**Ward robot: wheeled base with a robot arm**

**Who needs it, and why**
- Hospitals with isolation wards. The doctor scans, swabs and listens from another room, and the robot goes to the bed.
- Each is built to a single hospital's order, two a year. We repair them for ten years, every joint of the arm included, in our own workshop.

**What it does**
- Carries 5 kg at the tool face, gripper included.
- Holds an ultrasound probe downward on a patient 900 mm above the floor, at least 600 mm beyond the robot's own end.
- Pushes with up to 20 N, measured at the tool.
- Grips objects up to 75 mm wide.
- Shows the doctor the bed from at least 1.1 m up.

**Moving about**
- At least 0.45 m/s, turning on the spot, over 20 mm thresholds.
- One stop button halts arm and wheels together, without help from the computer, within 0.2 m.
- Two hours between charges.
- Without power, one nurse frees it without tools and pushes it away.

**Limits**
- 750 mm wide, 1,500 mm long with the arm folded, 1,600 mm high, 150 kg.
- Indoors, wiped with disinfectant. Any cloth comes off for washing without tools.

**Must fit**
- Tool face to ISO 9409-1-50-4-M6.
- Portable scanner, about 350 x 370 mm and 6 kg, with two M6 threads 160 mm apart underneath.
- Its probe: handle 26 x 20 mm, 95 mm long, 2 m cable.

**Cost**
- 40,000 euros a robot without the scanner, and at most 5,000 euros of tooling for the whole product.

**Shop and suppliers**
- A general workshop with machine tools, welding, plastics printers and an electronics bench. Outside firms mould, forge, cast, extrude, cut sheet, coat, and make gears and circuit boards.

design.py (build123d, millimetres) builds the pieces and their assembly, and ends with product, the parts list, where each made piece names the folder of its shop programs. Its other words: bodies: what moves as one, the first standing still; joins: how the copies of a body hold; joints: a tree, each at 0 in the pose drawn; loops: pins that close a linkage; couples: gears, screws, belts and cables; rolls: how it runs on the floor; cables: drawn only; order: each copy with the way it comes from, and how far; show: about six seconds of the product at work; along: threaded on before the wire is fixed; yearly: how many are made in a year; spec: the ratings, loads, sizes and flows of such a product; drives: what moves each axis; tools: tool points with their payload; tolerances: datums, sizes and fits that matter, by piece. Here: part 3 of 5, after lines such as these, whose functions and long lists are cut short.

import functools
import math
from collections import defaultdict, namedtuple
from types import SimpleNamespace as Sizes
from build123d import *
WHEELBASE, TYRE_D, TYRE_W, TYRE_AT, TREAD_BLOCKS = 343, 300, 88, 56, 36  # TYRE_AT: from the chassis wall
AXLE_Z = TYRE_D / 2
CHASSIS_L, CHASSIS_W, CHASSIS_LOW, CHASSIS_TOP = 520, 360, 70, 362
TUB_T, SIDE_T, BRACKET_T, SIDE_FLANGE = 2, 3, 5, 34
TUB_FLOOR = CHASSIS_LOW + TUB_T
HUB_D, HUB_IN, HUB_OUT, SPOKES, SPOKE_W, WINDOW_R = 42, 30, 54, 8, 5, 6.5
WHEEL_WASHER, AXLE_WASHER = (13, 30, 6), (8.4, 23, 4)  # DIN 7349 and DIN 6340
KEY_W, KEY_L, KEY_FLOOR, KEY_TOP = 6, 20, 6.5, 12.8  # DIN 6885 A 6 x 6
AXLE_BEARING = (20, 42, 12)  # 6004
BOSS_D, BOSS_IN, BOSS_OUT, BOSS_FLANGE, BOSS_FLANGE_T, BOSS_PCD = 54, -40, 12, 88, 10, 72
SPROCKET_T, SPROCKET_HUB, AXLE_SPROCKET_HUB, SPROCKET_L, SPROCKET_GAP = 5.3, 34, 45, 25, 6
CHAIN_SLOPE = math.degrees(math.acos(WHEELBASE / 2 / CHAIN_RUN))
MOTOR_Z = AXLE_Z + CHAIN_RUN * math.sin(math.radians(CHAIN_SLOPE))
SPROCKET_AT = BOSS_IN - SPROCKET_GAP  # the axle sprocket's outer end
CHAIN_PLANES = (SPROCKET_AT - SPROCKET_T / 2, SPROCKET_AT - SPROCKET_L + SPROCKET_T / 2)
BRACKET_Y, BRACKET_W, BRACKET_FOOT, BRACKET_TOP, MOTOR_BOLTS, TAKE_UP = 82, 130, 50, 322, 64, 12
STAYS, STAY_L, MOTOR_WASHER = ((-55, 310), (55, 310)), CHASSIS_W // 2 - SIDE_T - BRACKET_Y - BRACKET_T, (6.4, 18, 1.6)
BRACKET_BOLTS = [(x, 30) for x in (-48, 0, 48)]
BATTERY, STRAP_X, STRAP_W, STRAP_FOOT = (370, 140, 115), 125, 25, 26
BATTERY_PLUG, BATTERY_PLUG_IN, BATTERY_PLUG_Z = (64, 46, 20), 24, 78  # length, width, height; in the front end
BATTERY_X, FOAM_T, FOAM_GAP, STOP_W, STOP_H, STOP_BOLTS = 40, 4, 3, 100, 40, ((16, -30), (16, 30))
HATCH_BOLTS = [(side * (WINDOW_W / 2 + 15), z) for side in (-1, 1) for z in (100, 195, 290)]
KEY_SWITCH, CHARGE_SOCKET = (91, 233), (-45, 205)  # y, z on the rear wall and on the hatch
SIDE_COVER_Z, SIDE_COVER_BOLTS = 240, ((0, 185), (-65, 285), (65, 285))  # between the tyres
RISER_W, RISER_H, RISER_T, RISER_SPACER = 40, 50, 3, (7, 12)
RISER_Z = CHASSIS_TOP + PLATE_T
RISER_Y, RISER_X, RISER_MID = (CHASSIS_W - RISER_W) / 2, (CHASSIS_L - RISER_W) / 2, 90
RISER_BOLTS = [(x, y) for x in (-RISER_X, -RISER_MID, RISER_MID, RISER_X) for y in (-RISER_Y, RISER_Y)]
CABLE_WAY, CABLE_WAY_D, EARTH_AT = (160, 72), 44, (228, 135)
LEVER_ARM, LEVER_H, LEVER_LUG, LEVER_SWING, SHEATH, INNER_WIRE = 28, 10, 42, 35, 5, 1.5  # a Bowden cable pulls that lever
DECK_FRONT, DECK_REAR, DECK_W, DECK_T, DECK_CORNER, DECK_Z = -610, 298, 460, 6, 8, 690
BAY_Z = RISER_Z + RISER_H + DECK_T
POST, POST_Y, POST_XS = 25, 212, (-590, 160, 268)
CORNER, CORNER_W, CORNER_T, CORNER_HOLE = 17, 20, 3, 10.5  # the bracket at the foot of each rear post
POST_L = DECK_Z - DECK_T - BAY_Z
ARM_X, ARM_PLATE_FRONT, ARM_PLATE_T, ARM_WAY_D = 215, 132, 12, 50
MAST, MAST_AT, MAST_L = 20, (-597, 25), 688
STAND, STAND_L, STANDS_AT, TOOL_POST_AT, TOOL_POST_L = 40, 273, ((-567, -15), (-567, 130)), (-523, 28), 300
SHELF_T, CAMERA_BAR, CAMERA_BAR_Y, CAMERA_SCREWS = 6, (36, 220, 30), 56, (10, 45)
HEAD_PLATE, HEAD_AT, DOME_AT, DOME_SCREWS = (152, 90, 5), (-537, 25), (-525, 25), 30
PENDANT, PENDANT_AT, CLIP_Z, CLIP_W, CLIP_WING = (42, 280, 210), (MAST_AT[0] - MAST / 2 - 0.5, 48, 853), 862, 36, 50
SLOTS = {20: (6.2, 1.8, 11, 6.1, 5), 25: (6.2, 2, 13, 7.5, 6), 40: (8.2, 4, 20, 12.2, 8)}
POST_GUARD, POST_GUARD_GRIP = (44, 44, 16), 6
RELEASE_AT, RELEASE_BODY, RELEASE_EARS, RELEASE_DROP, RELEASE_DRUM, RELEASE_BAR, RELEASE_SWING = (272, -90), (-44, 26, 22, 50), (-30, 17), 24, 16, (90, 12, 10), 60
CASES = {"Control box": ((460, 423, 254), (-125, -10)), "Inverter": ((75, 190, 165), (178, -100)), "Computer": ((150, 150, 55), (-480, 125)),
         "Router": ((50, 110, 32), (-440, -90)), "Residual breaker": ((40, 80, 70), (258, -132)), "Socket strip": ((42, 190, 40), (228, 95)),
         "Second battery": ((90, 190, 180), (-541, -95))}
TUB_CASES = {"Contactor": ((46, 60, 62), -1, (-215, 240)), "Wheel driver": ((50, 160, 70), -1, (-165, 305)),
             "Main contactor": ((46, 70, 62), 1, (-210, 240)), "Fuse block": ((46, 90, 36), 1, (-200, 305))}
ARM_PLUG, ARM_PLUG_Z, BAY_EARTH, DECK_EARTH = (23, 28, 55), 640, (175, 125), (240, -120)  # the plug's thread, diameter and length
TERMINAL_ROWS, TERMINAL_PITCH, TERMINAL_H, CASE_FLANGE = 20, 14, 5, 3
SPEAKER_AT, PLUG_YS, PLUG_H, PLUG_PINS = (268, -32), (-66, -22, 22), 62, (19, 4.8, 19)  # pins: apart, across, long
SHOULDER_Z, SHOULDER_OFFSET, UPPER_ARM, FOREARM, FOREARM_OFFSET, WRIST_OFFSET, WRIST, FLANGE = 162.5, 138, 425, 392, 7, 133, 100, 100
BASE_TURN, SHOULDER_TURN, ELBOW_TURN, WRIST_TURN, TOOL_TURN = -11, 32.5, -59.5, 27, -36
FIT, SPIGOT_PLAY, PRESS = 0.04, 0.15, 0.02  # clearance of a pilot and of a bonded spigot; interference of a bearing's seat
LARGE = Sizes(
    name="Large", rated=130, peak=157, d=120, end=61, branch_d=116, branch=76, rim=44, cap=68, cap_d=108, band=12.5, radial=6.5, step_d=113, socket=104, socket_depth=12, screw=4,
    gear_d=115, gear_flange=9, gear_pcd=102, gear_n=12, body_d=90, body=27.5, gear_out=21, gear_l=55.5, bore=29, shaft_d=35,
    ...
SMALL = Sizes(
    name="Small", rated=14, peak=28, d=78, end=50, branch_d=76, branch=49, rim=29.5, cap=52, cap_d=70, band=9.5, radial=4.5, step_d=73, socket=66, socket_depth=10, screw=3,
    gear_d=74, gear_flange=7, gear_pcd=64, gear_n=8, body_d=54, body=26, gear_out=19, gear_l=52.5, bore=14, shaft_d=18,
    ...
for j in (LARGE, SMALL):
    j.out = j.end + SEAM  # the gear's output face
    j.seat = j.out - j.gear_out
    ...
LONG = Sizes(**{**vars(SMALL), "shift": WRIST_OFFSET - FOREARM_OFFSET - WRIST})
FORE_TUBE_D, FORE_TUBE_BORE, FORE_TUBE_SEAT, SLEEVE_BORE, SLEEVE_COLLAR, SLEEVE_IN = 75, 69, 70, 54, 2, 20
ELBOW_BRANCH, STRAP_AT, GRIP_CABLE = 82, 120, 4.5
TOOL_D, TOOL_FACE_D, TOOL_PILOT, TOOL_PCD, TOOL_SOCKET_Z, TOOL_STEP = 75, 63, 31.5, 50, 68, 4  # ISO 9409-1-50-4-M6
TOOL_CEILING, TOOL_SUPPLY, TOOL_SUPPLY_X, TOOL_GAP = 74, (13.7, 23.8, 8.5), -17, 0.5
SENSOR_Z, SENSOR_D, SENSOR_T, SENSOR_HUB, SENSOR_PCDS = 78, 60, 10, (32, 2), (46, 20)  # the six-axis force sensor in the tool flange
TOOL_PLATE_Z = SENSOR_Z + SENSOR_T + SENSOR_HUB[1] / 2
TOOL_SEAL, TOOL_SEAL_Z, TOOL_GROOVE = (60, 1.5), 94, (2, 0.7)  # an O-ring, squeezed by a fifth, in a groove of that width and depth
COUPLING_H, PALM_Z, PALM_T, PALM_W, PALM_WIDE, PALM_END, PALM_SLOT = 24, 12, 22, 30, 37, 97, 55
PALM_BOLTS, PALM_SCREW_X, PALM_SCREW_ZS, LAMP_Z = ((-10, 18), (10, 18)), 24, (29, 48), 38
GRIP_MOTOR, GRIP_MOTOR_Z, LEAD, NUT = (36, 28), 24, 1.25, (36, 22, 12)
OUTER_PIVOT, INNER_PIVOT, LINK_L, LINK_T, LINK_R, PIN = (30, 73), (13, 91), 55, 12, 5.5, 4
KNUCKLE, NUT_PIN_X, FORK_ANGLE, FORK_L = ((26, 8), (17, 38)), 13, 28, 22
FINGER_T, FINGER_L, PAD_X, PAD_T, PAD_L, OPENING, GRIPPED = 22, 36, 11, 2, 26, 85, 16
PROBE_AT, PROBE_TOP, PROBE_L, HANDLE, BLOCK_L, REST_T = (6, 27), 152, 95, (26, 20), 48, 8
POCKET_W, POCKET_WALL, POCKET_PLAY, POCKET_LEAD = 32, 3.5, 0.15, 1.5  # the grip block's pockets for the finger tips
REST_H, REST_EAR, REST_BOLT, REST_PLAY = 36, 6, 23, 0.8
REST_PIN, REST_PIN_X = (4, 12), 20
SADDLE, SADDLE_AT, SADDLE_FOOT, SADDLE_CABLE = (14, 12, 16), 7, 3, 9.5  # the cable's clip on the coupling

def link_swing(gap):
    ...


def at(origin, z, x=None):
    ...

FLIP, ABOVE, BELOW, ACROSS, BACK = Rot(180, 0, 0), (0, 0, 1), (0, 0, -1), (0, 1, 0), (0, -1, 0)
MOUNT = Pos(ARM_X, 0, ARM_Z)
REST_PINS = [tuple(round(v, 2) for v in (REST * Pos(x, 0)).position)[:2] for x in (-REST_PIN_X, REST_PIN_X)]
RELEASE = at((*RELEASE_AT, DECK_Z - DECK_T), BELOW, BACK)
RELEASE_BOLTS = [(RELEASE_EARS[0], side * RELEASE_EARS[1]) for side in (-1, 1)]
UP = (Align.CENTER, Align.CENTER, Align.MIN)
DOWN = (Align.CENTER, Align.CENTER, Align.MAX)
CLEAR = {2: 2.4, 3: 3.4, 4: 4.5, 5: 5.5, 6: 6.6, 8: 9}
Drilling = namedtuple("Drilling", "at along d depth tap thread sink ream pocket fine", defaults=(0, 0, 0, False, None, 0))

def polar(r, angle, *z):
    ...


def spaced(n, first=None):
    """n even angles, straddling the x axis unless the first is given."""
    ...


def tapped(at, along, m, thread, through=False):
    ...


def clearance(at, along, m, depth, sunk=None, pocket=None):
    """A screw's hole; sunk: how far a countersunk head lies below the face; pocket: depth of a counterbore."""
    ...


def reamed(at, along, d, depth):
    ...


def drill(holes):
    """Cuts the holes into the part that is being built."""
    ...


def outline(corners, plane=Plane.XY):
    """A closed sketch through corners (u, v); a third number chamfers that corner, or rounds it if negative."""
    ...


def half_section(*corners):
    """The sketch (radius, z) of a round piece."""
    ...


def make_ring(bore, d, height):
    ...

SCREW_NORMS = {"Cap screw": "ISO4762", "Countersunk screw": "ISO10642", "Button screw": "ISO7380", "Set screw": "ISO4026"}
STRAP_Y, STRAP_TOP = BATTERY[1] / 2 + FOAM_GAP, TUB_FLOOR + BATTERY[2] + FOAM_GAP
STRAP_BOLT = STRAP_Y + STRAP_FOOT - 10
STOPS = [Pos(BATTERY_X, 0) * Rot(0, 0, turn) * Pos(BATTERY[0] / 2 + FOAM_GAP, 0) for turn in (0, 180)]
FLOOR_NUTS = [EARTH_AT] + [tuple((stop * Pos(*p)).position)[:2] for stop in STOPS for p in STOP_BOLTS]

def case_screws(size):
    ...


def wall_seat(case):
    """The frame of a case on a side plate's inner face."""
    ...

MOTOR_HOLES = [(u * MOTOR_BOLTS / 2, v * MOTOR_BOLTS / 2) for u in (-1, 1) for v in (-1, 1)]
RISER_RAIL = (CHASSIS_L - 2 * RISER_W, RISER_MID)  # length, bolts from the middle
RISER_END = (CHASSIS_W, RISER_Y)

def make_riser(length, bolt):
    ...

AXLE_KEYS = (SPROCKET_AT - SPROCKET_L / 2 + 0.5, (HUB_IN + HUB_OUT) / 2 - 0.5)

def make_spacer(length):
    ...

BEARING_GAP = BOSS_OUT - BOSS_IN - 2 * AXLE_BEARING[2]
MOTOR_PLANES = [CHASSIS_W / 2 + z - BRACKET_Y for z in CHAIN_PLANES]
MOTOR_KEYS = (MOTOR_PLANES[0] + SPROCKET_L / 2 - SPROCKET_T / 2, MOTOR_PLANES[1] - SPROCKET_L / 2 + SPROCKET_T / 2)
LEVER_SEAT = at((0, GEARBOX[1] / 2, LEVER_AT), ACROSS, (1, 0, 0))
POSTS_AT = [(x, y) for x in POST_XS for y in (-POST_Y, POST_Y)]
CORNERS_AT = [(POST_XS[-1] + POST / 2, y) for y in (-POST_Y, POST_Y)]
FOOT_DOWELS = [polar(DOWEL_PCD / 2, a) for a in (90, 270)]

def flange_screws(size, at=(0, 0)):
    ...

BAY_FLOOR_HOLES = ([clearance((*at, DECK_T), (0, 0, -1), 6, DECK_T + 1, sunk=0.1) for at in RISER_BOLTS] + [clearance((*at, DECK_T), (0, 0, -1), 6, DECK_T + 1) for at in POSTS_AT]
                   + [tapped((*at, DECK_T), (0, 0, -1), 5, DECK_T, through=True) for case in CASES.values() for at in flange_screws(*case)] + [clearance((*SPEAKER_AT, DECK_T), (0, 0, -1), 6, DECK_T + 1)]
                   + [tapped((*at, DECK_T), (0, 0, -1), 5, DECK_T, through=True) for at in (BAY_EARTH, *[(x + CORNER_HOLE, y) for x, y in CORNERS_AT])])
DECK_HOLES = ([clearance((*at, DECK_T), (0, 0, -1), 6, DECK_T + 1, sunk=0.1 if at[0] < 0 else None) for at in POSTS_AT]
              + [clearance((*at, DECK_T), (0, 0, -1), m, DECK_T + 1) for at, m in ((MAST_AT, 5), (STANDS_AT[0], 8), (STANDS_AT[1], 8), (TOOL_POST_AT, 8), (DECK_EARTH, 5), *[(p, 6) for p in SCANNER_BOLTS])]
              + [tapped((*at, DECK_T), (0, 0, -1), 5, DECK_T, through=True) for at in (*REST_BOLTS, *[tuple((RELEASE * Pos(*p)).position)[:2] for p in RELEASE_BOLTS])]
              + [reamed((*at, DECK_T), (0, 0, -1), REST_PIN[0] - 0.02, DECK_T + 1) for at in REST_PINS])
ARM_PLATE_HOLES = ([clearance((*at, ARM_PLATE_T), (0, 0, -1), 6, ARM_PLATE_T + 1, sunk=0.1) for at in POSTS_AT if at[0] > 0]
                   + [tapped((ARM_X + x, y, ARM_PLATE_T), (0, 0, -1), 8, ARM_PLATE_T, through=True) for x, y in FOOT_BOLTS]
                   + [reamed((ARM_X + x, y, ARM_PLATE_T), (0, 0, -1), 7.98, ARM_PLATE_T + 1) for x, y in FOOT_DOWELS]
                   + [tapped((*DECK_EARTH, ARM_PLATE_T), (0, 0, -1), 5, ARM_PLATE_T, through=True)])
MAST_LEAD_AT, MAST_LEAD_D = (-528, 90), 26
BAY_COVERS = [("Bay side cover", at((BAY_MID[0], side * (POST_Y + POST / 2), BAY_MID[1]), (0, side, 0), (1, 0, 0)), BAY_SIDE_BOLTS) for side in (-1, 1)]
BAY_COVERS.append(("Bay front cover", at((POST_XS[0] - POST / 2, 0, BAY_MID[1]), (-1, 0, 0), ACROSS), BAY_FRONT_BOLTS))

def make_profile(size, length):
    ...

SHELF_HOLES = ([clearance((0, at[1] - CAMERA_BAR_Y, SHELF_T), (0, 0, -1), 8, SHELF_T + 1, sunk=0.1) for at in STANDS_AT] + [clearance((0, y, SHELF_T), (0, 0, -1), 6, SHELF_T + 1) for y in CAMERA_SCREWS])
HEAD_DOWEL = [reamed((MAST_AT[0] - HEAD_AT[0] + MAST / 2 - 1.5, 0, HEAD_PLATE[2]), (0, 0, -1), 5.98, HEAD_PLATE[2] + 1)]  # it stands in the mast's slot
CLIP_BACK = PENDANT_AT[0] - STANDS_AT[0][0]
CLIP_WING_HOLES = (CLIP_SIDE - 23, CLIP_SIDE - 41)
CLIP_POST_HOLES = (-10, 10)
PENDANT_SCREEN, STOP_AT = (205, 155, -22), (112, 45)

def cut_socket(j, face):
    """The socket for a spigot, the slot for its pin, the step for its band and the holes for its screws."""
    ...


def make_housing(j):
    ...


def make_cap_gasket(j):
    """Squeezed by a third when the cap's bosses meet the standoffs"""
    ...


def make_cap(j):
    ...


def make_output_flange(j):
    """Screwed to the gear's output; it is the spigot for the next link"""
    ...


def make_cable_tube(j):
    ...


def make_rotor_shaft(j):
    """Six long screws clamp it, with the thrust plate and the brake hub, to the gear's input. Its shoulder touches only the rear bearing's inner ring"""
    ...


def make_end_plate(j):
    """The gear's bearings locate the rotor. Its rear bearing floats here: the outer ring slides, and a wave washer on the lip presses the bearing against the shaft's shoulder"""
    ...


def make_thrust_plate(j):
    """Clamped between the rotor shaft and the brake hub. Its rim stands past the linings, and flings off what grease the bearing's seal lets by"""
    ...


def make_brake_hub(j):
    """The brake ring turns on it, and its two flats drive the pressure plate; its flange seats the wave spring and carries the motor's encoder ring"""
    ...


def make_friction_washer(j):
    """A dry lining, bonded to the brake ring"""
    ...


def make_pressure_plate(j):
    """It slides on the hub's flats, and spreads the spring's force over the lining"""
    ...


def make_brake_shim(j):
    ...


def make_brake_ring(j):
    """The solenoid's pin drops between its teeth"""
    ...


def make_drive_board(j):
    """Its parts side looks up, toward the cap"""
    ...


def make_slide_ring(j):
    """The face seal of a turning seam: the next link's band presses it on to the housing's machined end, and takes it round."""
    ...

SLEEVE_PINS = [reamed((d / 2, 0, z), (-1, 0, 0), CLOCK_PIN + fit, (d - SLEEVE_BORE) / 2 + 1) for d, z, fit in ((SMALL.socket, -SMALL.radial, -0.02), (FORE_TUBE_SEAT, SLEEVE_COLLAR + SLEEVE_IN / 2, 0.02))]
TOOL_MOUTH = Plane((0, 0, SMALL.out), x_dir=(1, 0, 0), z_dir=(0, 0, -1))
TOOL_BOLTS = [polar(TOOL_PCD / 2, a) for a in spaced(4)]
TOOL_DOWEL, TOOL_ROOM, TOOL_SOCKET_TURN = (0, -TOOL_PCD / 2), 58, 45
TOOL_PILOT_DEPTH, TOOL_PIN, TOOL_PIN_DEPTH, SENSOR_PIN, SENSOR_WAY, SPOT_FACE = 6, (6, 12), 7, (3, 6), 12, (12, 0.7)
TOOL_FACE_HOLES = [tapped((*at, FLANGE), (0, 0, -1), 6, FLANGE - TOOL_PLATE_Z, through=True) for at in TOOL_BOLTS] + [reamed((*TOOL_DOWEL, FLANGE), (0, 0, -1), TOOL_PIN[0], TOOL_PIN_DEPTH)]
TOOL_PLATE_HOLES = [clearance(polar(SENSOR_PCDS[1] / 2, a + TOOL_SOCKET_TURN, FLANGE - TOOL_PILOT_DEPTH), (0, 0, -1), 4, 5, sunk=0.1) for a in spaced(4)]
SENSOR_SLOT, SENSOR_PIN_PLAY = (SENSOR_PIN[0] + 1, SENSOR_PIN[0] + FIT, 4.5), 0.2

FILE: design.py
BULKHEAD_HOLES = ([clearance(polar(SENSOR_PCDS[0] / 2, a, SENSOR_Z), (0, 0, -1), 4, SENSOR_Z - TOOL_CEILING + 1) for a in spaced(4)]
                  + [reamed((0, SENSOR_PCDS[0] / 2, SENSOR_Z), (0, 0, -1), SENSOR_PIN[0] + SENSOR_PIN_PLAY, SENSOR_Z - TOOL_CEILING + 1)])
SENSOR_TOP = SENSOR_T + SENSOR_HUB[1]
SENSOR_HOLES = [tapped(polar(pcd / 2, a, z), (0, 0, way), 4, 7) for pcd, z, way in zip(SENSOR_PCDS, (0, SENSOR_TOP), (1, -1)) for a in spaced(4)]
SENSOR_PINS = [reamed((0, SENSOR_PCDS[0] / 2, 0), (0, 0, 1), SENSOR_PIN[0], SENSOR_PIN[1] / 2), reamed((SENSOR_PCDS[1] / 2, 0, SENSOR_TOP), (0, 0, -1), SENSOR_PIN[0], SENSOR_PIN[1] / 2)]
# M8 x 0.5, the panel thread of an IEC 61076-2-104 socket, in a spot face for its seal
TOOL_SOCKET_WALL = (TOOL_D - TOOL_ROOM) / 2 + 0.5
TOOL_SOCKET_HOLES = [Drilling((TOOL_D / 2, 0, TOOL_SOCKET_Z), (-1, 0, 0), 7.5, TOOL_SOCKET_WALL, 8, TOOL_SOCKET_WALL, fine=0.5)]


def make_tool_flange():
    """It houses the force sensor; the tool plate stands free in its mouth."""
    seat, mouth, end = (SENSOR_D + FIT) / 2, TOOL_FACE_D / 2 + TOOL_GAP, FLANGE - TOOL_STEP
    with BuildPart() as flange:
        revolve(half_section((TOOL_ROOM / 2, SMALL.out), (TOOL_D / 2, SMALL.out), (TOOL_D / 2, end, 1), (mouth, end, 0.3), (mouth, SENSOR_Z + 3), (seat, SENSOR_Z + 3, 0.5), (seat, SENSOR_Z),
                             (SENSOR_WAY / 2, SENSOR_Z), (SENSOR_WAY / 2, TOOL_CEILING), (TOOL_ROOM / 2, TOOL_CEILING)), Axis.Z)
        cut_socket(SMALL, TOOL_MOUTH)
        drill(BULKHEAD_HOLES + TOOL_SOCKET_HOLES + [Drilling(*TOOL_SOCKET_HOLES[0][:2], *SPOT_FACE)])
    return flange.part


def make_force_sensor():
    """Its rim is screwed to the tool flange, its hub to the tool plate"""
    with BuildPart() as sensor:
        revolve(half_section((0, 0), (SENSOR_D / 2, 0, 0.3), (SENSOR_D / 2, SENSOR_T, 0.3), (SENSOR_HUB[0] / 2, SENSOR_T), (SENSOR_HUB[0] / 2, SENSOR_TOP, 0.3), (0, SENSOR_TOP)), Axis.Z)
        drill(SENSOR_HOLES + SENSOR_PINS)
    return sensor.part


def sensor_slot():
    with BuildSketch(Plane.XY.offset(FLANGE - TOOL_PILOT_DEPTH)) as slot:
        with PolarLocations(SENSOR_PCDS[1] / 2, 1, TOOL_SOCKET_TURN):
            SlotOverall(*SENSOR_SLOT[:2])
    return slot.sketch


def make_tool_plate():
    """The ISO 9409-1 face. It touches nothing but the sensor's hub and a soft seal, whose share of the tool's load is calibrated out."""
    r, hub, floor = TOOL_FACE_D / 2, (SENSOR_HUB[0] + FIT) / 2, SENSOR_Z + SENSOR_TOP
    with BuildPart() as plate:
        revolve(half_section((0, floor), (hub, floor), (hub, TOOL_PLATE_Z, 0.3), (r, TOOL_PLATE_Z, 0.5), (r, FLANGE, 0.5), (TOOL_PILOT / 2, FLANGE, 0.5),
                             (TOOL_PILOT / 2, FLANGE - TOOL_PILOT_DEPTH), (0, FLANGE - TOOL_PILOT_DEPTH)), Axis.Z)
        with Locations((0, 0, TOOL_SEAL_Z - TOOL_GROOVE[0] / 2)):
            add(make_ring(TOOL_FACE_D - 2 * TOOL_GROOVE[1], TOOL_D, TOOL_GROOVE[0]), mode=Mode.SUBTRACT)
        extrude(sensor_slot(), -SENSOR_SLOT[2], mode=Mode.SUBTRACT)
        drill(TOOL_FACE_HOLES + TOOL_PLATE_HOLES)
    return plate.part


def make_tool_seal():
    """It closes the gap round the tool plate; drawn round, in the middle of its gland"""
    with BuildPart() as seal:
        Torus((TOOL_FACE_D + TOOL_GAP - TOOL_GROOVE[1]) / 2, TOOL_SEAL[1] / 2)
    return seal.part


def make_tool_supply():
    with BuildPart() as case:
        Box(*TOOL_SUPPLY, align=DOWN)
    return case.part


def make_tool_socket():
    with BuildPart() as socket:
        revolve(half_section((0, -7), (4, -7), (4, 0), (5.5, 0), (5.5, 5, 0.8), (2.8, 5), (2.8, 2), (0, 2)), Axis.Z)
    return socket.part


def make_cable_strap():
    """Holds the gripper's cable, at +x, to the forearm."""
    with BuildPart() as strap:
        for more, mode in ((1, Mode.ADD), (0, Mode.SUBTRACT)):
            big, small, reach = FORE_TUBE_D / 2 + more, GRIP_CABLE / 2 + 0.2 + more, (FORE_TUBE_D + GRIP_CABLE) / 2 + 0.2
            angle = math.degrees(math.acos((big - small) / reach))
            with BuildSketch():
                Circle(big)
                Polygon(polar(big, -angle), Vector(reach, 0) + polar(small, -angle), Vector(reach, 0) + polar(small, angle), polar(big, angle), align=None)
                with Locations((reach, 0)):
                    Circle(small)
            extrude(amount=6, both=True, mode=mode)
    return strap.part


MASK_D, MASK_H, MASK_WELD, MASK_TAPE = 114, 64, 44, (62, 36)


def make_mask():
    with BuildPart() as mask:
        with BuildSketch(Plane.XZ):
            with Locations((0, MASK_H - MASK_D / 2)):
                Circle(MASK_D / 2)
                Circle(MASK_D / 2 - 2, mode=Mode.SUBTRACT)
            Rectangle(MASK_D, MASK_D, align=Align.MIN, mode=Mode.INTERSECT)
        revolve(axis=Axis.Z)
        add(make_ring(MASK_D - 22, MASK_D + 4, 2))  # face seal and welded rim
        with BuildSketch(Plane.YZ.rotated((0, 0, SHOULDER_TURN))):  # the strips where its straps are welded on
            with Locations((0, MASK_H - MASK_D / 2)):
                Circle(MASK_D / 2 + 1.2)
                Circle(MASK_D / 2 - 1, mode=Mode.SUBTRACT)
            with Locations((0, 1)):
                Rectangle(2 * MASK_D, MASK_WELD, align=UP[1:], mode=Mode.INTERSECT)
        extrude(amount=3, both=True)
        for turn in (0, 180):  # the straps' other ends lie along the rim, and each strip ends in a tab
            revolve(Rot(0, 0, MASK_TAPE[0] + turn) * half_section((MASK_D / 2 - 1.5, 8), (MASK_D / 2 + 1.2, 8), (MASK_D / 2 + 0.8, 15), (MASK_D / 2 - 1.5, 15)), Axis.Z, MASK_TAPE[1])
            with Locations(Rot(0, 0, SHOULDER_TURN + turn) * Pos(0, MASK_D / 2 + 2, 0)):
                Box(8, 8, 3, align=UP)
    return mask.part


# ---- Gripper
COUPLING_HOLES = [clearance((*at, PALM_Z), (0, 0, -1), 6, PALM_Z + 1, pocket=6.5) for at in TOOL_BOLTS]
COUPLING_SLOT = (TOOL_PIN[0] + 1, TOOL_PIN[0] + FIT, TOOL_PIN[1] - TOOL_PIN_DEPTH + 0.5)  # length, width, depth; it lies radially, so the pilot centres and the pin only clocks
SADDLE_HOLES = [tapped((-TOOL_D / 2, 0, SADDLE_AT), (1, 0, 0), 3, 6.5)]
CHEEK_SEAT = PALM_T + 6
CHEEK_HOLES = {side: [clearance((x, side * TOOL_D / 2, z), (0, -side, 0), 4, TOOL_D / 2 - PALM_T + 1, pocket=TOOL_D / 2 - CHEEK_SEAT) for x, z in PALM_BOLTS] for side in (-1, 1)}


def coupling_section():
    return half_section((0, -3), ((TOOL_PILOT - FIT) / 2, -3, 0.5), ((TOOL_PILOT - FIT) / 2, 0), (TOOL_D / 2, 0, 1), (TOOL_D / 2, COUPLING_H, 1), (0, COUPLING_H))


def coupling_slot():
    with BuildSketch() as slot:
        with Locations(TOOL_DOWEL):
            SlotOverall(*COUPLING_SLOT[:2], rotation=90)
    return slot.sketch


def make_coupling():
    with BuildPart() as coupling:
        revolve(coupling_section(), Axis.Z)
        with Locations((0, 0, PALM_Z)):
            Box(2 * TOOL_D, 2 * PALM_T + 0.1, COUPLING_H, align=UP, mode=Mode.SUBTRACT)
        with Locations(*[(*at, PALM_Z) for at in TOOL_BOLTS]):
            Cylinder(COUPLING_HOLES[0].pocket[0] / 2, COUPLING_H, align=UP, mode=Mode.SUBTRACT)
        extrude(coupling_slot(), COUPLING_SLOT[2], mode=Mode.SUBTRACT)
        drill(COUPLING_HOLES + CHEEK_HOLES[-1] + CHEEK_HOLES[1] + SADDLE_HOLES)
    return coupling.part


# A palm shell has its parting on y = 0; the other half is the same piece turned about z.
PALM_SIDE = [(PALM_W, PALM_Z, -2), (PALM_W, PALM_SLOT, -8), (PALM_WIDE, PALM_SLOT + 9, -8), (PALM_WIDE, OUTER_PIVOT[1] + 7, -8), (INNER_PIVOT[0] + 7, PALM_END, -6)]
PALM_INNER_HOLES = ([reamed((side * x, LINK_T / 2 + 0.2, z), (0, 1, 0), PIN, 9) for x, z in (OUTER_PIVOT, INNER_PIVOT) for side in (-1, 1)]
                    + [tapped((-PALM_SCREW_X, 0, z), (0, 1, 0), 3, 9) for z in PALM_SCREW_ZS])
PALM_OUTER_HOLES = ([clearance((PALM_SCREW_X, PALM_T, z), (0, -1, 0), 3, PALM_T + 1, pocket=4) for z in PALM_SCREW_ZS]
                    + [tapped((x, PALM_T, z), (0, -1, 0), 4, 11.5) for x, z in PALM_BOLTS] + [Drilling((PALM_SCREW_X, PALM_T, LAMP_Z), (0, -1, 0), 5, PALM_T + 1)])
# Rooms milled from the parting: width, z from, z to, depth, x of the middle
PALM_ROOMS = [(GRIP_MOTOR[0] + 0.2, GRIP_MOTOR_Z - 0.1, GRIP_MOTOR_Z + GRIP_MOTOR[1], GRIP_MOTOR[0] / 2 + 0.05, 0), (NUT[0] + 3, PALM_SLOT - 1, INNER_PIVOT[1] - 4, NUT[1] / 2 + 0.1, 0),
              (10, GRIP_MOTOR_Z + 10, PALM_SLOT + 10, 5, 0), (4 * PALM_WIDE, PALM_SLOT, PALM_END + 10, LINK_T / 2 + 0.2, 0), (20, LAMP_Z - 3.5, LAMP_Z + 3.5, 6, PALM_SCREW_X - 6.5)]
ROOM_R = 3.2


def palm_outline():
    return outline(PALM_SIDE + [(-p[0], *p[1:]) for p in PALM_SIDE[::-1]], Plane.XZ)


def make_palm_shell():
    with BuildPart() as shell:
        extrude(palm_outline(), PALM_T, dir=(0, 1, 0))
        chamfer(shell.faces().sort_by(Axis.Y)[-1].edges(), 1)
        for width, low, high, depth, x in PALM_ROOMS:
            with BuildSketch(Plane.XZ):
                with Locations((x, (low + high) / 2)):
                    RectangleRounded(width, high - low, ROOM_R)
            extrude(amount=-depth, mode=Mode.SUBTRACT)
        drill(PALM_INNER_HOLES + PALM_OUTER_HOLES)
    return shell.part


def make_grip_motor():
    with BuildPart() as motor:
        Box(GRIP_MOTOR[0], GRIP_MOTOR[0], GRIP_MOTOR[1], align=UP)
        chamfer(motor.edges().filter_by(Axis.Y), ROOM_R)
        with Locations(*[(side * (PALM_SCREW_X - 3.5), side * 2.5, LAMP_Z - GRIP_MOTOR_Z) for side in (-1, 1)]):  # sockets for the lamp and the cable
            Box(9, 5, 4)
        with Locations((0, 0, GRIP_MOTOR[1])):
            Hole(4.05, 20)
    return motor.part


LEAD_SCREW_END = INNER_PIVOT[1] - 5 - GRIP_MOTOR_Z


def make_lead_screw():
    with BuildPart() as screw:
        revolve(half_section((0, GRIP_MOTOR[1] - 19.9), (4, GRIP_MOTOR[1] - 19.9), (4, LEAD_SCREW_END, 0.6), (0, LEAD_SCREW_END)), Axis.Z)
    return screw.part


NUT_HOLES = [tapped((0, 0, NUT[2] / 2), (0, 0, -1), 8, NUT[2], through=True)]
NUT_PIN_HOLES = [reamed((x, NUT[1] / 2, 0), (0, -1, 0), PIN - 0.02, NUT[1] + 1) for x in (-NUT_PIN_X, NUT_PIN_X)]
NUT_WEB = 5.5


def make_grip_nut():
    """Its two pins swing the outer links"""
    with BuildPart() as nut:
        with BuildSketch(Plane.XY.offset(-NUT[2] / 2)):
            RectangleRounded(*NUT[:2], 1)
            with Locations((-NUT_WEB - NUT[0] / 2, 0), (NUT_WEB + NUT[0] / 2, 0)):
                RectangleRounded(NUT[0], LINK_T + 0.4, ROOM_R, mode=Mode.SUBTRACT)
        extrude(amount=NUT[2])
        drill(NUT_HOLES + NUT_PIN_HOLES)
    return nut.part


# Links and fingers lie flat: x is outward, y toward the finger tips.
LINK_HOLES = [reamed((0, y, LINK_T / 2), (0, 0, -1), PIN + 0.03, LINK_T) for y in (0, LINK_L)]


def outer_link_outline():
    spine = [(0, 0), *KNUCKLE, (0, LINK_L)]
    with BuildSketch() as sketch:
        for a, b in zip(spine, spine[1:]):
            SlotCenterPoint(((a[0] + b[0]) / 2, (a[1] + b[1]) / 2), b, 2 * LINK_R)
        with Locations(Rot(0, 0, 180 + FORK_ANGLE)):
            Rectangle(FORK_L, 2 * LINK_R - 2, align=(Align.MIN, Align.CENTER))
            with Locations((FORK_L, 0)):
                SlotCenterToCenter(2 * (FORK_L - OUTER_PIVOT[0] + NUT_PIN_X + 0.5), PIN + 0.06, mode=Mode.SUBTRACT)
        fillet([min(sketch.vertices(), key=lambda v: math.dist((v.X, v.Y), p)) for p in ((KNUCKLE[0][0] - 6, KNUCKLE[0][1] + 4), (KNUCKLE[1][0] - 5, KNUCKLE[1][1] - 3))], 4)
    return sketch.sketch


def make_outer_link():
    """Knuckle and outer finger are one link: the fingers stay parallel and pinch, and the sprung pivot for a wrapping grip is left out"""
    with BuildPart() as link:
        extrude(outer_link_outline(), LINK_T / 2, both=True)
        drill(LINK_HOLES)
    return link.part


def make_inner_link():
    with BuildPart() as link:
        with BuildSketch():
            SlotCenterPoint((0, LINK_L / 2), (0, LINK_L), 2 * LINK_R)
        extrude(amount=LINK_T / 2, both=True)
        drill(LINK_HOLES)
    return link.part


HEEL = (OUTER_PIVOT[0] - INNER_PIVOT[0], OUTER_PIVOT[1] - INNER_PIVOT[1])
FINGER_HOLES = [reamed((*at, FINGER_T / 2), (0, 0, -1), PIN - 0.02, FINGER_T) for at in ((0, 0), HEEL)]
FINGER_FORK = LINK_R + 1.5


def finger_outline():
    back = PAD_T - PAD_X
    return outline([(back, FINGER_L), (back, -3, -6), (HEEL[0] - 1, HEEL[1] - 9, -5), (HEEL[0] + 9, HEEL[1] - 1, -5), (7, 12, -8), (4, FINGER_L, -2)])


def make_finger():
    with BuildPart() as finger:
        extrude(finger_outline(), FINGER_T / 2, both=True)
        with Locations((0, FINGER_FORK - 50)):
            Box(100, 100, LINK_T + 0.4, mode=Mode.SUBTRACT)
        drill(FINGER_HOLES)
    return finger.part


def make_finger_pad():
    with BuildPart() as pad:
        with BuildSketch():
            RectangleRounded(FINGER_T - 1, PAD_L, 2)
        extrude(amount=PAD_T)
    return pad.part


PROBE_ROWS = [(BLOCK_L, *HANDLE), (BLOCK_L + 10, 28, 20), (PROBE_L - 18, 44, 21), (PROBE_L, 46, 14)]  # z, width, depth
PROBE_CABLE, PROBE_CABLE_Z, PROBE_BOOT = 8, 25, (14, 45)  # the boot's diameter, and its reach from the probe's axis
SPARE_AT, SPARE_R, SPARE_TURNS, SPARE_PITCH = (74, 50), 52, 3, 8.5  # the coil of the cable's spare length


def make_probe():
    """From the handle's end at z = 0 to its lens."""
    d, reach = PROBE_BOOT
    with BuildPart() as probe:
        with BuildSketch():
            RectangleRounded(*HANDLE, 6)
        extrude(amount=BLOCK_L)
        for z, width, depth in PROBE_ROWS:
            with BuildSketch(Plane.XY.offset(z)):
                RectangleRounded(width, depth, 6)
        loft()
        with Locations(at((0, 0, PROBE_L - PROBE_CABLE_Z), (-1, 0, 0))):  # the cable's ribbed boot
            Cone(d / 2, PROBE_CABLE / 2 + 0.8, reach, align=UP)
            with Locations(*[(0, 0, reach - 4 * k) for k in range(1, 5)]):
                Cylinder(d / 2 - 0.5, 2)
    return probe.part


def make_grip_block():
    """A sleeve on the probe's handle, with a tongue for the fingers. Their tips lie between walls and on a floor, so the probe can neither twist nor be pushed in."""
    face, half, edge = GRIPPED / 2 + 0.1 * PAD_T, FINGER_T / 2 + POCKET_PLAY, POCKET_W / 2  # it presses each pad in by a tenth
    floor = round(INNER_PIVOT[1] + LINK_L * math.cos(math.radians(link_swing(GRIPPED))) + FINGER_L - PROBE_TOP + POCKET_PLAY, 1)
    tongue = Plane((-PROBE_AT[0], -PROBE_AT[1], 0))
    wall = [(face, -half), (edge - POCKET_LEAD, -half), (edge, -half - POCKET_LEAD)]
    with BuildPart() as block:
        with Locations(tongue):
            Box(POCKET_W, 2 * (half + POCKET_WALL), BLOCK_L, align=UP)
        extrude(outline(wall + [(x, -y) for x, y in wall[::-1]], tongue), floor, mode=Mode.SUBTRACT)
        extrude(outline([(-x, y) for x, y in wall + [(edge, half + POCKET_WALL), (face, half + POCKET_WALL)]], tongue), floor, mode=Mode.SUBTRACT)  # this pocket is open toward the sleeve
        for more, radius, mode in ((7, 7, Mode.ADD), (0.2, 6, Mode.SUBTRACT)):
            with BuildSketch():
                RectangleRounded(HANDLE[0] + more, HANDLE[1] + more, radius)
            extrude(amount=BLOCK_L, mode=mode)
    return block.part

REST_ROOM = (PROBE_ROWS[-1][1] + 3, PROBE_ROWS[-2][2])  # the probe's head bulges between its sections


def rest_cup(more=0):
    with BuildSketch() as cup:
        RectangleRounded(*[size + 11 + 2 * more for size in REST_ROOM], 8 + more)
    return cup.sketch


def rest_foot(more=0):
    with BuildSketch() as foot:
        add(rest_cup(more))
        SlotCenterToCenter(2 * REST_BOLT, 16 + 2 * more, rotation=90)
    return foot.sketch


def make_probe_rest():
    """A cup with a funnel, which holds the probe's head on all four sides. It stands on the bare deck, on two dowels, and its ears are screwed down."""
    (belly, *_), (*_, thin) = PROBE_ROWS[-2:]
    (wide, thick), play = REST_ROOM, 2 * REST_PLAY
    with BuildPart() as rest:
        extrude(rest_cup(), REST_H)
        extrude(rest_foot(), REST_EAR)
        for z, width, depth in ((REST_T, wide + play, thin + 2 * play), (REST_T + PROBE_L - belly, wide + play, thick + play), (REST_H, wide + 6, thick + 6)):
            with BuildSketch(Plane.XY.offset(z)):
                RectangleRounded(width, depth, 5)
        loft(ruled=True, mode=Mode.SUBTRACT)
        with Locations((-wide / 2, 0, REST_T + PROBE_CABLE_Z - PROBE_CABLE)):  # the cable's notch
            Box(20, PROBE_BOOT[0] + 2, REST_H, align=UP, mode=Mode.SUBTRACT)
        drill([clearance((0, y, REST_EAR), (0, 0, -1), 5, REST_EAR + 1) for y in (-REST_BOLT, REST_BOLT)])
        drill([Drilling((x, 0, 0), (0, 0, 1), REST_PIN[0] + 0.2, REST_PIN[1] - DECK_T + 0.4) for x in (-REST_PIN_X, REST_PIN_X)])
    return rest.part


def make_cable_clip():
    """Its saddle lies on the coupling at z = 0; the gripper's cable snaps in along x, over the screw's head."""
    height, width, length = SADDLE
    with BuildPart() as clip:
        with Locations((0, 0, -1)):
            Box(length, width, height + 1, align=UP)
        fillet(clip.edges().filter_by(Axis.X).group_by(Axis.Z)[-1], 3)
        for z, d in ((-TOOL_D / 2, TOOL_D), (SADDLE_CABLE, GRIP_CABLE + 0.2)):
            with Locations(at((0, 0, z), (1, 0, 0))):
                Cylinder(d / 2, length, mode=Mode.SUBTRACT)
        with Locations((0, 0, SADDLE_CABLE)):
            Box(length, GRIP_CABLE - 1, height, align=UP, mode=Mode.SUBTRACT)
        drill([clearance((0, 0, height), (0, 0, -1), 3, height + 2, pocket=height - SADDLE_FOOT)])
    return clip.part


def make_lamp():
    with BuildPart() as lamp:
        revolve(half_section((0, -8), (2.48, -8), (2.48, 0), (3.2, 0), (3.2, 1.6, -1.2), (0, 1.6)), Axis.Z)
    return lamp.part


# ---- Pieces that come in several sizes
def make_bearing_spacer():
    return make_spacer(BEARING_GAP)


def make_sprocket_spacer():
    return make_spacer(SPROCKET_GAP)


def make_riser_rail():
    return make_riser(*RISER_RAIL)


def make_riser_end():
    return make_riser(*RISER_END)


def make_riser_spacer():
    return make_ring(*RISER_SPACER, RISER_H - RISER_T)


def make_deck_post():
    return make_profile(POST, POST_L)


def make_mast():
    return make_profile(MAST, MAST_L)


def make_camera_post():
    return make_profile(STAND, STAND_L)


def make_tool_post():
    return make_profile(STAND, TOOL_POST_L)


def make_large_housing():
    return make_housing(LARGE)


def make_large_rotor_shaft():
    return make_rotor_shaft(LARGE)


def make_large_output_flange():
    return make_output_flange(LARGE)


def make_large_cable_tube():
    return make_cable_tube(LARGE)


def make_large_end_plate():
    return make_end_plate(LARGE)


def make_large_brake_ring():
    return make_brake_ring(LARGE)


def make_large_drive_board():
    return make_drive_board(LARGE)


def make_large_cap_gasket():
    return make_cap_gasket(LARGE)


def make_large_slide_ring():
    return make_slide_ring(LARGE)


def make_long_housing():
    return make_housing(LONG)


def make_small_rotor_shaft():
    return make_rotor_shaft(SMALL)


def make_small_output_flange():
    return make_output_flange(SMALL)


def make_small_cable_tube():
    return make_cable_tube(SMALL)


def make_small_end_plate():
    return make_end_plate(SMALL)


def make_small_brake_ring():
    return make_brake_ring(SMALL)


def make_small_drive_board():
    return make_drive_board(SMALL)


def make_small_cap_gasket():
    return make_cap_gasket(SMALL)


def make_small_slide_ring():
    return make_slide_ring(SMALL)


def make_small_housing():
    return make_housing(SMALL)


def make_large_thrust_plate():
    return make_thrust_plate(LARGE)


def make_large_brake_hub():
    return make_brake_hub(LARGE)


def make_large_friction_washer():
    return make_friction_washer(LARGE)


def make_small_thrust_plate():
    return make_thrust_plate(SMALL)


def make_small_brake_hub():
    return make_brake_hub(SMALL)


def make_small_friction_washer():
    return make_friction_washer(SMALL)


def make_large_pressure_plate():
    return make_pressure_plate(LARGE)


def make_small_pressure_plate():
    return make_pressure_plate(SMALL)


def make_large_brake_shim():
    return make_brake_shim(LARGE)


def make_small_brake_shim():
    return make_brake_shim(SMALL)


def make_large_cap():
    return make_cap(LARGE)


def make_small_cap():
    return make_cap(SMALL)


# ---- Where each copy lies, what it moves with, and the order of assembly
PLACES, BODIES, JOINS, STANDARD = defaultdict(list), defaultdict(list, frame=[]), [], {}


def point(place, *xyz):
    return [round(v, 3) for v in (place * Pos(*xyz)).position]


def heading(place, way=(0, 0, 1)):
    return [round(v, 6) for v in (place * Pos(*way)).position - place.position]


def put(piece, place, body="frame"):
    PLACES[piece].append(place)
    BODIES[body].append(f"{piece}-{len(PLACES[piece])}")
    return BODIES[body][-1]


def step(steps, copies, way, travel):
    steps.append({"put": list(copies), "from": list(way), "travel": travel})
    return copies


def reached_by(steps, *moves):
    """The last step's way in begins further out, by these moves."""
    last = steps[-1]
    last["path"] = [[round(v * last["travel"], 3) for v in last["from"]], *map(list, moves)]
    del last["from"], last["travel"]


def fit(steps, piece, place, body="frame", way=(0, 0, 1), travel=60):
    """Puts one copy; way is where it comes from, in its own coordinates."""
    return step(steps, [put(piece, place, body)], heading(place, way), travel)[0]


def fit_all(steps, piece, places, body="frame", way=(0, 0, 1), travel=20):
    by_way = defaultdict(list)
    for place in places:
        by_way[tuple(round(v, 5) + 0 for v in heading(place, way))].append(put(piece, place, body))
    return [c for direction, copies in by_way.items() for c in step(steps, copies, direction, travel)]


def screws(steps, kind, m, length, places, body="frame"):
    STANDARD[f"{kind} M{m}x{length}"] = {"bought": f"{SCREW_NORMS[kind]} M{m}x{length}"}
    return fit_all(steps, f"{kind} M{m}x{length}", places, body, travel=length + 2)


def dowels(steps, d, length, places, body="frame"):
    STANDARD[f"Dowel {d}x{length}"] = {"bought": f"ISO2338 {d}x{length}"}
    return fit_all(steps, f"Dowel {d}x{length}", places, body, travel=length + 2)


def seats(place, holes):
    """Where the screws' heads bear in these holes."""
    return [place * at(Vector(h.at) + Vector(h.along) * (h.pocket[1] if h.pocket else max(h.sink / 2 - 1.12 * next(m for m in CLEAR if CLEAR[m] >= h.d), 0) if h.sink else 0), -Vector(h.along)) for h in holes]


def group(steps, name, inner, way, travel):
    steps += [{"group": name, "steps": inner}, {"put": ["@" + name], "from": list(way), "travel": travel}]


def join(kind, first, *others):
    JOINS.extend([first, other, kind] for other in others)


def hinge(name, on, moves, place, span=None, **more):
    JOINTS.append({"name": name, "type": "hinge", "on": on, "moves": moves, "at": point(place, 0, 0, 0), "axis": heading(place), **({"range": span} if span else {}), **more})


ORDER, JOINTS, COUPLES, DRIVES, WHEELS, CABLES = [], [], [], [], [], []

# Each screw in a part that turns, and each that holds a gear, a link or a motor, is set with medium thread-locking compound.
# Chassis: TIG-welded along the side plates, then powder coated
tub = fit(ORDER, "Chassis tub", Location())
FRONT = at((-CHASSIS_L / 2, 0, 0), (1, 0, 0), (0, 1, 0))
join("press", tub, *fit_all(ORDER, "Clinch nut M5", [FRONT * Pos(*p, TUB_T) for p in HATCH_BOLTS], travel=5))
join("press", tub, *fit_all(ORDER, "Clinch nut M5", [Pos(*p, CHASSIS_LOW) * FLIP for p in FLOOR_NUTS], travel=5))
SIDES = {"near": Rot(0, 0, 0), "far": Rot(0, 0, 180)}
for side, turn in SIDES.items():
    unit = []
    wall = fit(unit, "Side plate" if side == "near" else "Far side plate", turn * Pos(0, -CHASSIS_W / 2, 0) * Rot(0, 0, -90))
    join("press", wall, *fit_all(unit, "Clinch nut M5", [turn * at((x, SIDE_T - CHASSIS_W / 2, z), ACROSS) for x, z in SIDE_COVER_BOLTS], travel=5))
    join("press", wall, *fit_all(unit, "Clinch nut M6", [turn * Pos(x, y, CHASSIS_TOP - SIDE_T) * FLIP for x, y in RISER_BOLTS if y < 0], travel=5))
    group(ORDER, side + " side", unit, ABOVE, 300)
    join("weld", tub, wall)
LIFTED, KEYWAY = (0, 0, 300), at((KEY_FLOOR, 0, 0), (1, 0, 0), ABOVE)

# Axle units
AXLES = {}
for side, turn in SIDES.items():
    for x in (WHEELBASE / 2, -WHEELBASE / 2):
        hub = turn * at((x, -CHASSIS_W / 2, AXLE_Z), (0, -1, 0), BELOW)
        wheel = f"{side} {'rear' if hub.position.X > 0 else 'front'} wheel"
        unit = []
        housing = fit(unit, "Axle housing", hub)
        for z, way in ((BOSS_IN, BELOW), (BOSS_OUT - AXLE_BEARING[2], ABOVE)):
            if way == ABOVE:
                fit(unit, "Bearing spacer", hub * Pos(0, 0, BOSS_IN + AXLE_BEARING[2]), wheel)
            outer, inner = step(unit, [put("Axle bearing outer", hub * Pos(0, 0, z)), put("Axle bearing inner", hub * Pos(0, 0, z), wheel)], heading(hub, way), 15)
            join("press", housing, outer)
        group(ORDER, wheel + " bearings", unit, heading(hub, BELOW), 60)
        reached_by(ORDER, LIFTED)
        screws(ORDER, "Button screw", 6, 12, [hub * Pos(*polar(BOSS_PCD / 2, a)) for a in spaced(4)])
        fit(ORDER, "Axle", hub, wheel, travel=90)
        fit(ORDER, "Sprocket spacer", hub * Pos(0, 0, SPROCKET_AT), wheel, BELOW, 30)
        for z, way in zip(AXLE_KEYS, (-40, 60)):
            fit(ORDER, "Key", hub * Pos(0, 0, z) * KEYWAY, wheel, travel=12)
            reached_by(ORDER, heading(hub, (0, 0, way)), LIFTED)
        plane = CHAIN_PLANES[x < 0]
        sprocket = fit(ORDER, "Axle sprocket", hub * Pos(0, 0, plane) * (Location() if x < 0 else FLIP), wheel, BELOW if x < 0 else ABOVE, 28)
        fit(ORDER, "Axle washer", hub * Pos(0, 0, SPROCKET_AT - SPROCKET_L) * FLIP, wheel, travel=5)
        screws(ORDER, "Button screw", 8, 20, [hub * Pos(0, 0, SPROCKET_AT - SPROCKET_L - AXLE_WASHER[2]) * FLIP], wheel)
        hinge(wheel, "frame", wheel, at(hub.position, (0, -1, 0)))
        AXLES[side, x] = (wheel, hub, sprocket)

# Battery and wheel electrics. With the hatch and the front stop off, the plug pulled and the straps slack, the battery slides out forward.
fit(ORDER, "Earth lug", Pos(*EARTH_AT, TUB_FLOOR), travel=10)
screws(ORDER, "Button screw", 5, 8, [Pos(*EARTH_AT, TUB_FLOOR + 1)])
battery = fit(ORDER, "Battery", Pos(BATTERY_X, 0, TUB_FLOOR), travel=300)
for x in (-STRAP_X, STRAP_X):
    unit = []
    strap = fit(unit, "Battery strap", Pos(x, 0, 0) * Rot(0, 0, 90))
    join("press", strap, *fit_all(unit, "Clinch nut M5", [Pos(x, y, TUB_FLOOR + TUB_T) for y in (-STRAP_BOLT, STRAP_BOLT)], travel=5))
    join("glue", strap, fit(unit, "Battery pad", Pos(x, 0, STRAP_TOP) * FLIP, travel=125))
    join("glue", strap, *fit_all(unit, "Battery pad", [at((x, side * STRAP_Y, TUB_FLOOR + BATTERY[2] / 2), (0, -side, 0), (1, 0, 0)) for side in (-1, 1)], travel=10))
    group(ORDER, strap, unit, ABOVE, 300)
    screws(ORDER, "Button screw", 5, 8, [Pos(x, y, CHASSIS_LOW) * FLIP for y in (-STRAP_BOLT, STRAP_BOLT)])
for place in STOPS:
    unit = []
    stop = fit(unit, "Battery stop", place)
    join("glue", stop, fit(unit, "Battery pad", place * at((0, 0, TUB_FLOOR + STOP_H / 2), (-1, 0, 0), ABOVE), travel=10))
    group(ORDER, stop, unit, ABOVE, 300)
    screws(ORDER, "Button screw", 5, 8, [place * Pos(*p, TUB_FLOOR + TUB_T) for p in STOP_BOLTS])
BATTERY_LEAD = at((BATTERY_X - BATTERY[0] / 2 + BATTERY_PLUG_IN, 0, TUB_FLOOR + BATTERY_PLUG_Z), (-1, 0, 0), ACROSS)
join("press", battery, fit(ORDER, "Battery plug", BATTERY_LEAD, travel=BATTERY_PLUG_IN + 5))  # its spring contacts grip
for name, (size, *_) in TUB_CASES.items():
    fit(ORDER, name, wall_seat(name), travel=SIDE_FLANGE)
    reached_by(ORDER, LIFTED)
    screws(ORDER, "Button screw", 5, 12, [wall_seat(name) * Pos(*p, -SIDE_T) * FLIP for p in case_screws(size)])
wall = at((CHASSIS_L / 2, *KEY_SWITCH), (1, 0, 0), ABOVE)
fit(ORDER, "Key switch", wall, travel=40)
fit(ORDER, "Key switch nut", wall * Pos(0, 0, -TUB_T - 4), way=BELOW, travel=35)

# Gearmotors and chains
for side, turn in SIDES.items():
    face = turn * at((0, -BRACKET_Y, MOTOR_Z), (0, -1, 0), (1, 0, 0))
    keyed, shaft, unit = face * Rot(0, 0, 90), f"{side} motor", []
    bracket = fit(unit, "Motor bracket", turn * Pos(0, -BRACKET_Y, 0) * Rot(0, 0, -90))
    join("press", bracket, *fit_all(unit, "Clinch nut M6", [turn * Pos(x, -BRACKET_Y - y, TUB_FLOOR + BRACKET_T) for x, y in BRACKET_BOLTS], travel=5))
    *motor, _ = step(unit, [put("Gearmotor", face), put("Gearmotor shaft", keyed, shaft), put("Freewheel lever", face * LEVER_SEAT, side + " freewheel")], heading(face, BELOW), 80)
    hinge(side + " freewheel", "frame", side + " freewheel", face * LEVER_SEAT, [0, LEVER_SWING])
    COUPLES.append({"follows": side + " freewheel", "drive": "freewheel", "ratio": LEVER_SWING / RELEASE_SWING, "cable": True})
    fit_all(unit, "Motor washer", [face * Pos(*p, BRACKET_T) for p in MOTOR_HOLES], travel=5)
    screws(unit, "Cap screw", 6, 16, [face * Pos(*p, BRACKET_T + MOTOR_WASHER[2]) for p in MOTOR_HOLES])
    for k, x in ((1, -WHEELBASE / 2), (0, WHEELBASE / 2)):
        fit(unit, "Key", keyed * Pos(0, 0, MOTOR_KEYS[k]) * KEYWAY, shaft, travel=8)
        place = keyed * Pos(0, 0, MOTOR_PLANES[k]) * (FLIP if k else Location())
        pinion = fit(unit, "Sprocket", place, shaft, BELOW if k else ABOVE, 80)
        screws(unit, "Set screw", 6, 5, [place * at((KEY_FLOOR + KEY_W + 5, 0, SPROCKET_L / 2), (1, 0, 0))], shaft)
        AXLES[side, x] += (pinion, face * Pos(0, 0, MOTOR_PLANES[k]) * Rot(0, 180 * k, 0) * Rot(0, 0, -CHAIN_SLOPE))
    group(ORDER, shaft, unit, ABOVE, 95)
    reached_by(ORDER, heading(face, (0, 0, -10.5)), LIFTED)
    screws(ORDER, "Button screw", 6, 12, [turn * Pos(x, -BRACKET_Y - y, CHASSIS_LOW) * FLIP for x, y in BRACKET_BOLTS])
    stays = [turn * at((x, -BRACKET_Y, z), (0, -1, 0), (1, 0, 0)) for x, z in STAYS]
    step(ORDER, [put("Stay", s * Pos(0, 0, BRACKET_T)) for s in stays], ABOVE, 20)
    reached_by(ORDER, heading(face, (0, 0, -35)), LIFTED)
    screws(ORDER, "Button screw", 6, 16, [s * FLIP for s in stays])
    screws(ORDER, "Button screw", 6, 12, [s * Pos(0, 0, CHASSIS_W / 2 - BRACKET_Y) for s in stays])
    hinge(shaft, "frame", shaft, at(face.position, (0, -1, 0)))
    for x in (WHEELBASE / 2, -WHEELBASE / 2):
        wheel, hub, sprocket, pinion, place = AXLES[side, x]
        chain = put("Chain", place)
        ORDER.append({"put": [chain], "in_place": "wound"})  # and closed with a connecting link
        COUPLES.append({"follows": wheel, "drive": shaft, "between": [sprocket, pinion], "belt": chain})
    DRIVES.append({"joint": shaft, "by": motor, "rated": 35, "peak": 60, "speed": 400, "brake": True})  # twice that torque at the wheels, and 0.52 m/s
    cover = turn * at((0, -CHASSIS_W / 2, 0), BACK, (1, 0, 0))
    fit(ORDER, "Side cover", cover, travel=20)
    screws(ORDER, "Button screw", 5, 8, [cover * Pos(*p, TUB_T) for p in SIDE_COVER_BOLTS])
unit, inlet = [], at((-CHASSIS_L / 2 - TUB_T, *CHARGE_SOCKET), (-1, 0, 0), ABOVE)
fit(unit, "Hatch", FRONT * Pos(0, 0, -TUB_T))
fit(unit, "Charge socket", inlet, travel=40)
fit(unit, "Charge socket nut", inlet * Pos(0, 0, -TUB_T - 4), way=BELOW, travel=35)
group(ORDER, "hatch", unit, (-1, 0, 0), 40)
screws(ORDER, "Button screw", 5, 8, [FRONT * Pos(*p, -TUB_T) * FLIP for p in HATCH_BOLTS])

# Wheels: each foam tyre is stretched over the rim's lip on a cone
for wheel, hub, *_ in AXLES.values():
    unit = []
    rim = fit(unit, "Rim", hub, wheel)
    tyre = fit(unit, "Tyre", hub * Pos(0, 0, TYRE_AT), wheel, travel=90)
    join("press", rim, tyre)
    group(ORDER, wheel, unit, heading(hub), 70)
    fit(ORDER, "Wheel washer", hub * Pos(0, 0, HUB_OUT), wheel, travel=25)
    fit(ORDER, "Wheel nut", hub * Pos(0, 0, HUB_OUT + WHEEL_WASHER[2]), wheel, travel=20)
    WHEELS.append([wheel, tyre])

# Yellow plate, riser and bay
join("press", fit(ORDER, "Yellow plate", Location()), fit(ORDER, "Cable entry", Pos(*CABLE_WAY, RISER_Z), travel=10))
for turn in SIDES.values():
    fit(ORDER, "Riser rail", turn * Pos(0, RISER_Y, RISER_Z + RISER_H / 2))
    fit(ORDER, "Riser end", turn * Pos(RISER_X, 0, RISER_Z + RISER_H / 2) * Rot(0, 0, 90))
fit_all(ORDER, "Riser spacer", [Pos(*p, RISER_Z + RISER_T) for p in RISER_BOLTS], travel=RISER_H)
unit, floor = [], Pos(0, 0, BAY_Z - DECK_T)
fit(unit, "Bay floor", floor)
fit(unit, "Speaker", Pos(*SPEAKER_AT, BAY_Z) * Rot(0, 0, -70))
screws(unit, "Button screw", 6, 20, [floor * Pos(*SPEAKER_AT) * FLIP])
fit_all(unit, "Deck post", [Pos(*p, BAY_Z) for p in POSTS_AT])
screws(unit, "Cap screw", 6, 20, [floor * Pos(*p) * FLIP for p in POSTS_AT])
corners = [Pos(*p, BAY_Z) for p in CORNERS_AT]
step(unit, [put("Post nut", c * at((-SLOTS[POST][1], 0, CORNER_HOLE), (1, 0, 0), ACROSS)) for c in corners], ABOVE, POST_L)
step(unit, [put("Post nut", face * Pos(*p, -SLOTS[POST][1])) for _, face, bolts in BAY_COVERS for p in bolts], ABOVE, POST_L)  # for the splash covers
fit_all(unit, "Corner bracket", corners)
screws(unit, "Button screw", 5, 8, [c * seat for c in corners for seat in (Pos(CORNER_HOLE, 0, CORNER_T), at((CORNER_T, 0, CORNER_HOLE), (1, 0, 0)))])
group(ORDER, "bay", unit, ABOVE, 40)
screws(ORDER, "Countersunk screw", 6, 70, seats(floor, BAY_FLOOR_HOLES[:len(RISER_BOLTS)]))
for name, (size, place) in CASES.items():
    fit(ORDER, name, Pos(*place, BAY_Z), travel=270)
    screws(ORDER, "Button screw", 5, 8, [Pos(*p, BAY_Z + CASE_FLANGE) for p in flange_screws(size, place)])
EARTHS = [Pos(*BAY_EARTH, BAY_Z), Pos(*DECK_EARTH, DECK_Z - DECK_T) * FLIP]  # each lies on a bare spot
fit(ORDER, "Earth lug", EARTHS[0], travel=10)
screws(ORDER, "Button screw", 5, 8, [EARTHS[0] * Pos(0, 0, 1)])
STRIP, STRIP_AT = CASES["Socket strip"]
PLUGS = [Pos(STRIP_AT[0], STRIP_AT[1] + y, BAY_Z + STRIP[2]) for y in PLUG_YS]
join("press", "Socket strip-1", *fit_all(ORDER, "Mains plug", PLUGS, travel=70))  # the socket's spring contacts grip the pins

# Deck, with the mast and its posts screwed on from below
unit, deck = [], Pos(0, 0, DECK_Z - DECK_T)
join("press", fit(unit, "Deck", deck), fit(unit, "Grommet", Pos(*MAST_LEAD_AT, DECK_Z), travel=10))
fit(unit, "Mast", Pos(*MAST_AT, DECK_Z))
fit_all(unit, "Camera post", [Pos(*p, DECK_Z) for p in STANDS_AT])
fit(unit, "Tool post", Pos(*TOOL_POST_AT, DECK_Z))
screws(unit, "Cap screw", 5, 20, [deck * Pos(*MAST_AT) * FLIP])
screws(unit, "Button screw", 8, 20, [deck * Pos(*p) * FLIP for p in (*STANDS_AT, TOOL_POST_AT)])
RELEASE_PIVOT = RELEASE * at((0, 0, RELEASE_DROP), BACK, (1, 0, 0))
hinge("freewheel", "frame", "freewheel", RELEASE_PIVOT, [0, RELEASE_SWING], holds_by=step(unit, [put("Freewheel control", RELEASE), put("Freewheel handle", RELEASE_PIVOT, "freewheel")], BELOW, 20))
screws(unit, "Button screw", 5, 8, [RELEASE * Pos(*p, CASE_FLANGE) for p in RELEASE_BOLTS])
join("press", "Deck-1", *dowels(unit, *REST_PIN, [deck * Pos(*p) for p in REST_PINS]))
join("glue", "Tool post-1", fit(unit, "Post guard", Pos(*TOOL_POST_AT, DECK_Z + TOOL_POST_L - POST_GUARD_GRIP), travel=10))
group(ORDER, "deck", unit, ABOVE, 40)
screws(ORDER, "Countersunk screw", 6, 20, seats(deck, DECK_HOLES[:2]))
plate = fit(ORDER, "Arm plate", Pos(0, 0, DECK_Z))
screws(ORDER, "Countersunk screw", 6, 35, seats(Pos(0, 0, DECK_Z), ARM_PLATE_HOLES[:4]))
fit(ORDER, "Earth lug", EARTHS[1], travel=10)
screws(ORDER, "Button screw", 5, 16, [EARTHS[1] * Pos(0, 0, 1)])
join("press", plate, *dowels(ORDER, 8, 20, [MOUNT * Pos(*p, -ARM_PLATE_T) for p in FOOT_DOWELS]))

# Mast fittings
post = Pos(*STANDS_AT[0], CLIP_Z)
for y in CLIP_POST_HOLES[::-1]:
    step(ORDER, [put("Slot nut", post * at((STAND / 2 - SLOTS[STAND][1], 0, -y), (1, 0, 0), (0, 1, 0)))], ABOVE, 140)
shelf = Pos(STANDS_AT[0][0], CAMERA_BAR_Y, DECK_Z + STAND_L)
fit(ORDER, "Camera shelf", shelf, travel=MAST_L - STAND_L + 10)
screws(ORDER, "Countersunk screw", 8, 20, seats(shelf, SHELF_HOLES[:2]))
fit(ORDER, "Camera bar", shelf * Pos(0, 0, SHELF_T))
screws(ORDER, "Button screw", 6, 20, [shelf * Pos(0, y) * FLIP for y in CAMERA_SCREWS])
unit, pendant = [], Pos(*PENDANT_AT)
front = pendant * at((-PENDANT[0], 0, 0), (-1, 0, 0), (0, 1, 0))
step(unit, [put("Pendant", pendant), put("Pendant screen", front * Pos(PENDANT_SCREEN[2], 0, -2)), put("Stop button", front * Pos(STOP_AT[0], -STOP_AT[1]))], ABOVE, 50)
fit(unit, "Pendant bracket", post * Rot(-90, 0, 0), way=(1, 0, 0))
screws(unit, "Button screw", 5, 16, [post * at((CLIP_BACK + BRACKET_T, y, 0), (1, 0, 0)) for y in CLIP_WING_HOLES])
group(ORDER, "pendant", unit, (0, -1, 0), 300)
screws(ORDER, "Button screw", 5, 16, [post * at((STAND / 2 + BRACKET_T, 0, y), (1, 0, 0)) for y in CLIP_POST_HOLES])
unit, head = [], Pos(*HEAD_AT, DECK_Z + MAST_L)
head_plate = fit(unit, "Head plate", head)
join("press", head_plate, *dowels(unit, 6, 12, [head * Pos(*HEAD_DOWEL[0].at) * Pos(0, 0, -12)]))
group(ORDER, "head", unit, ABOVE, 20)
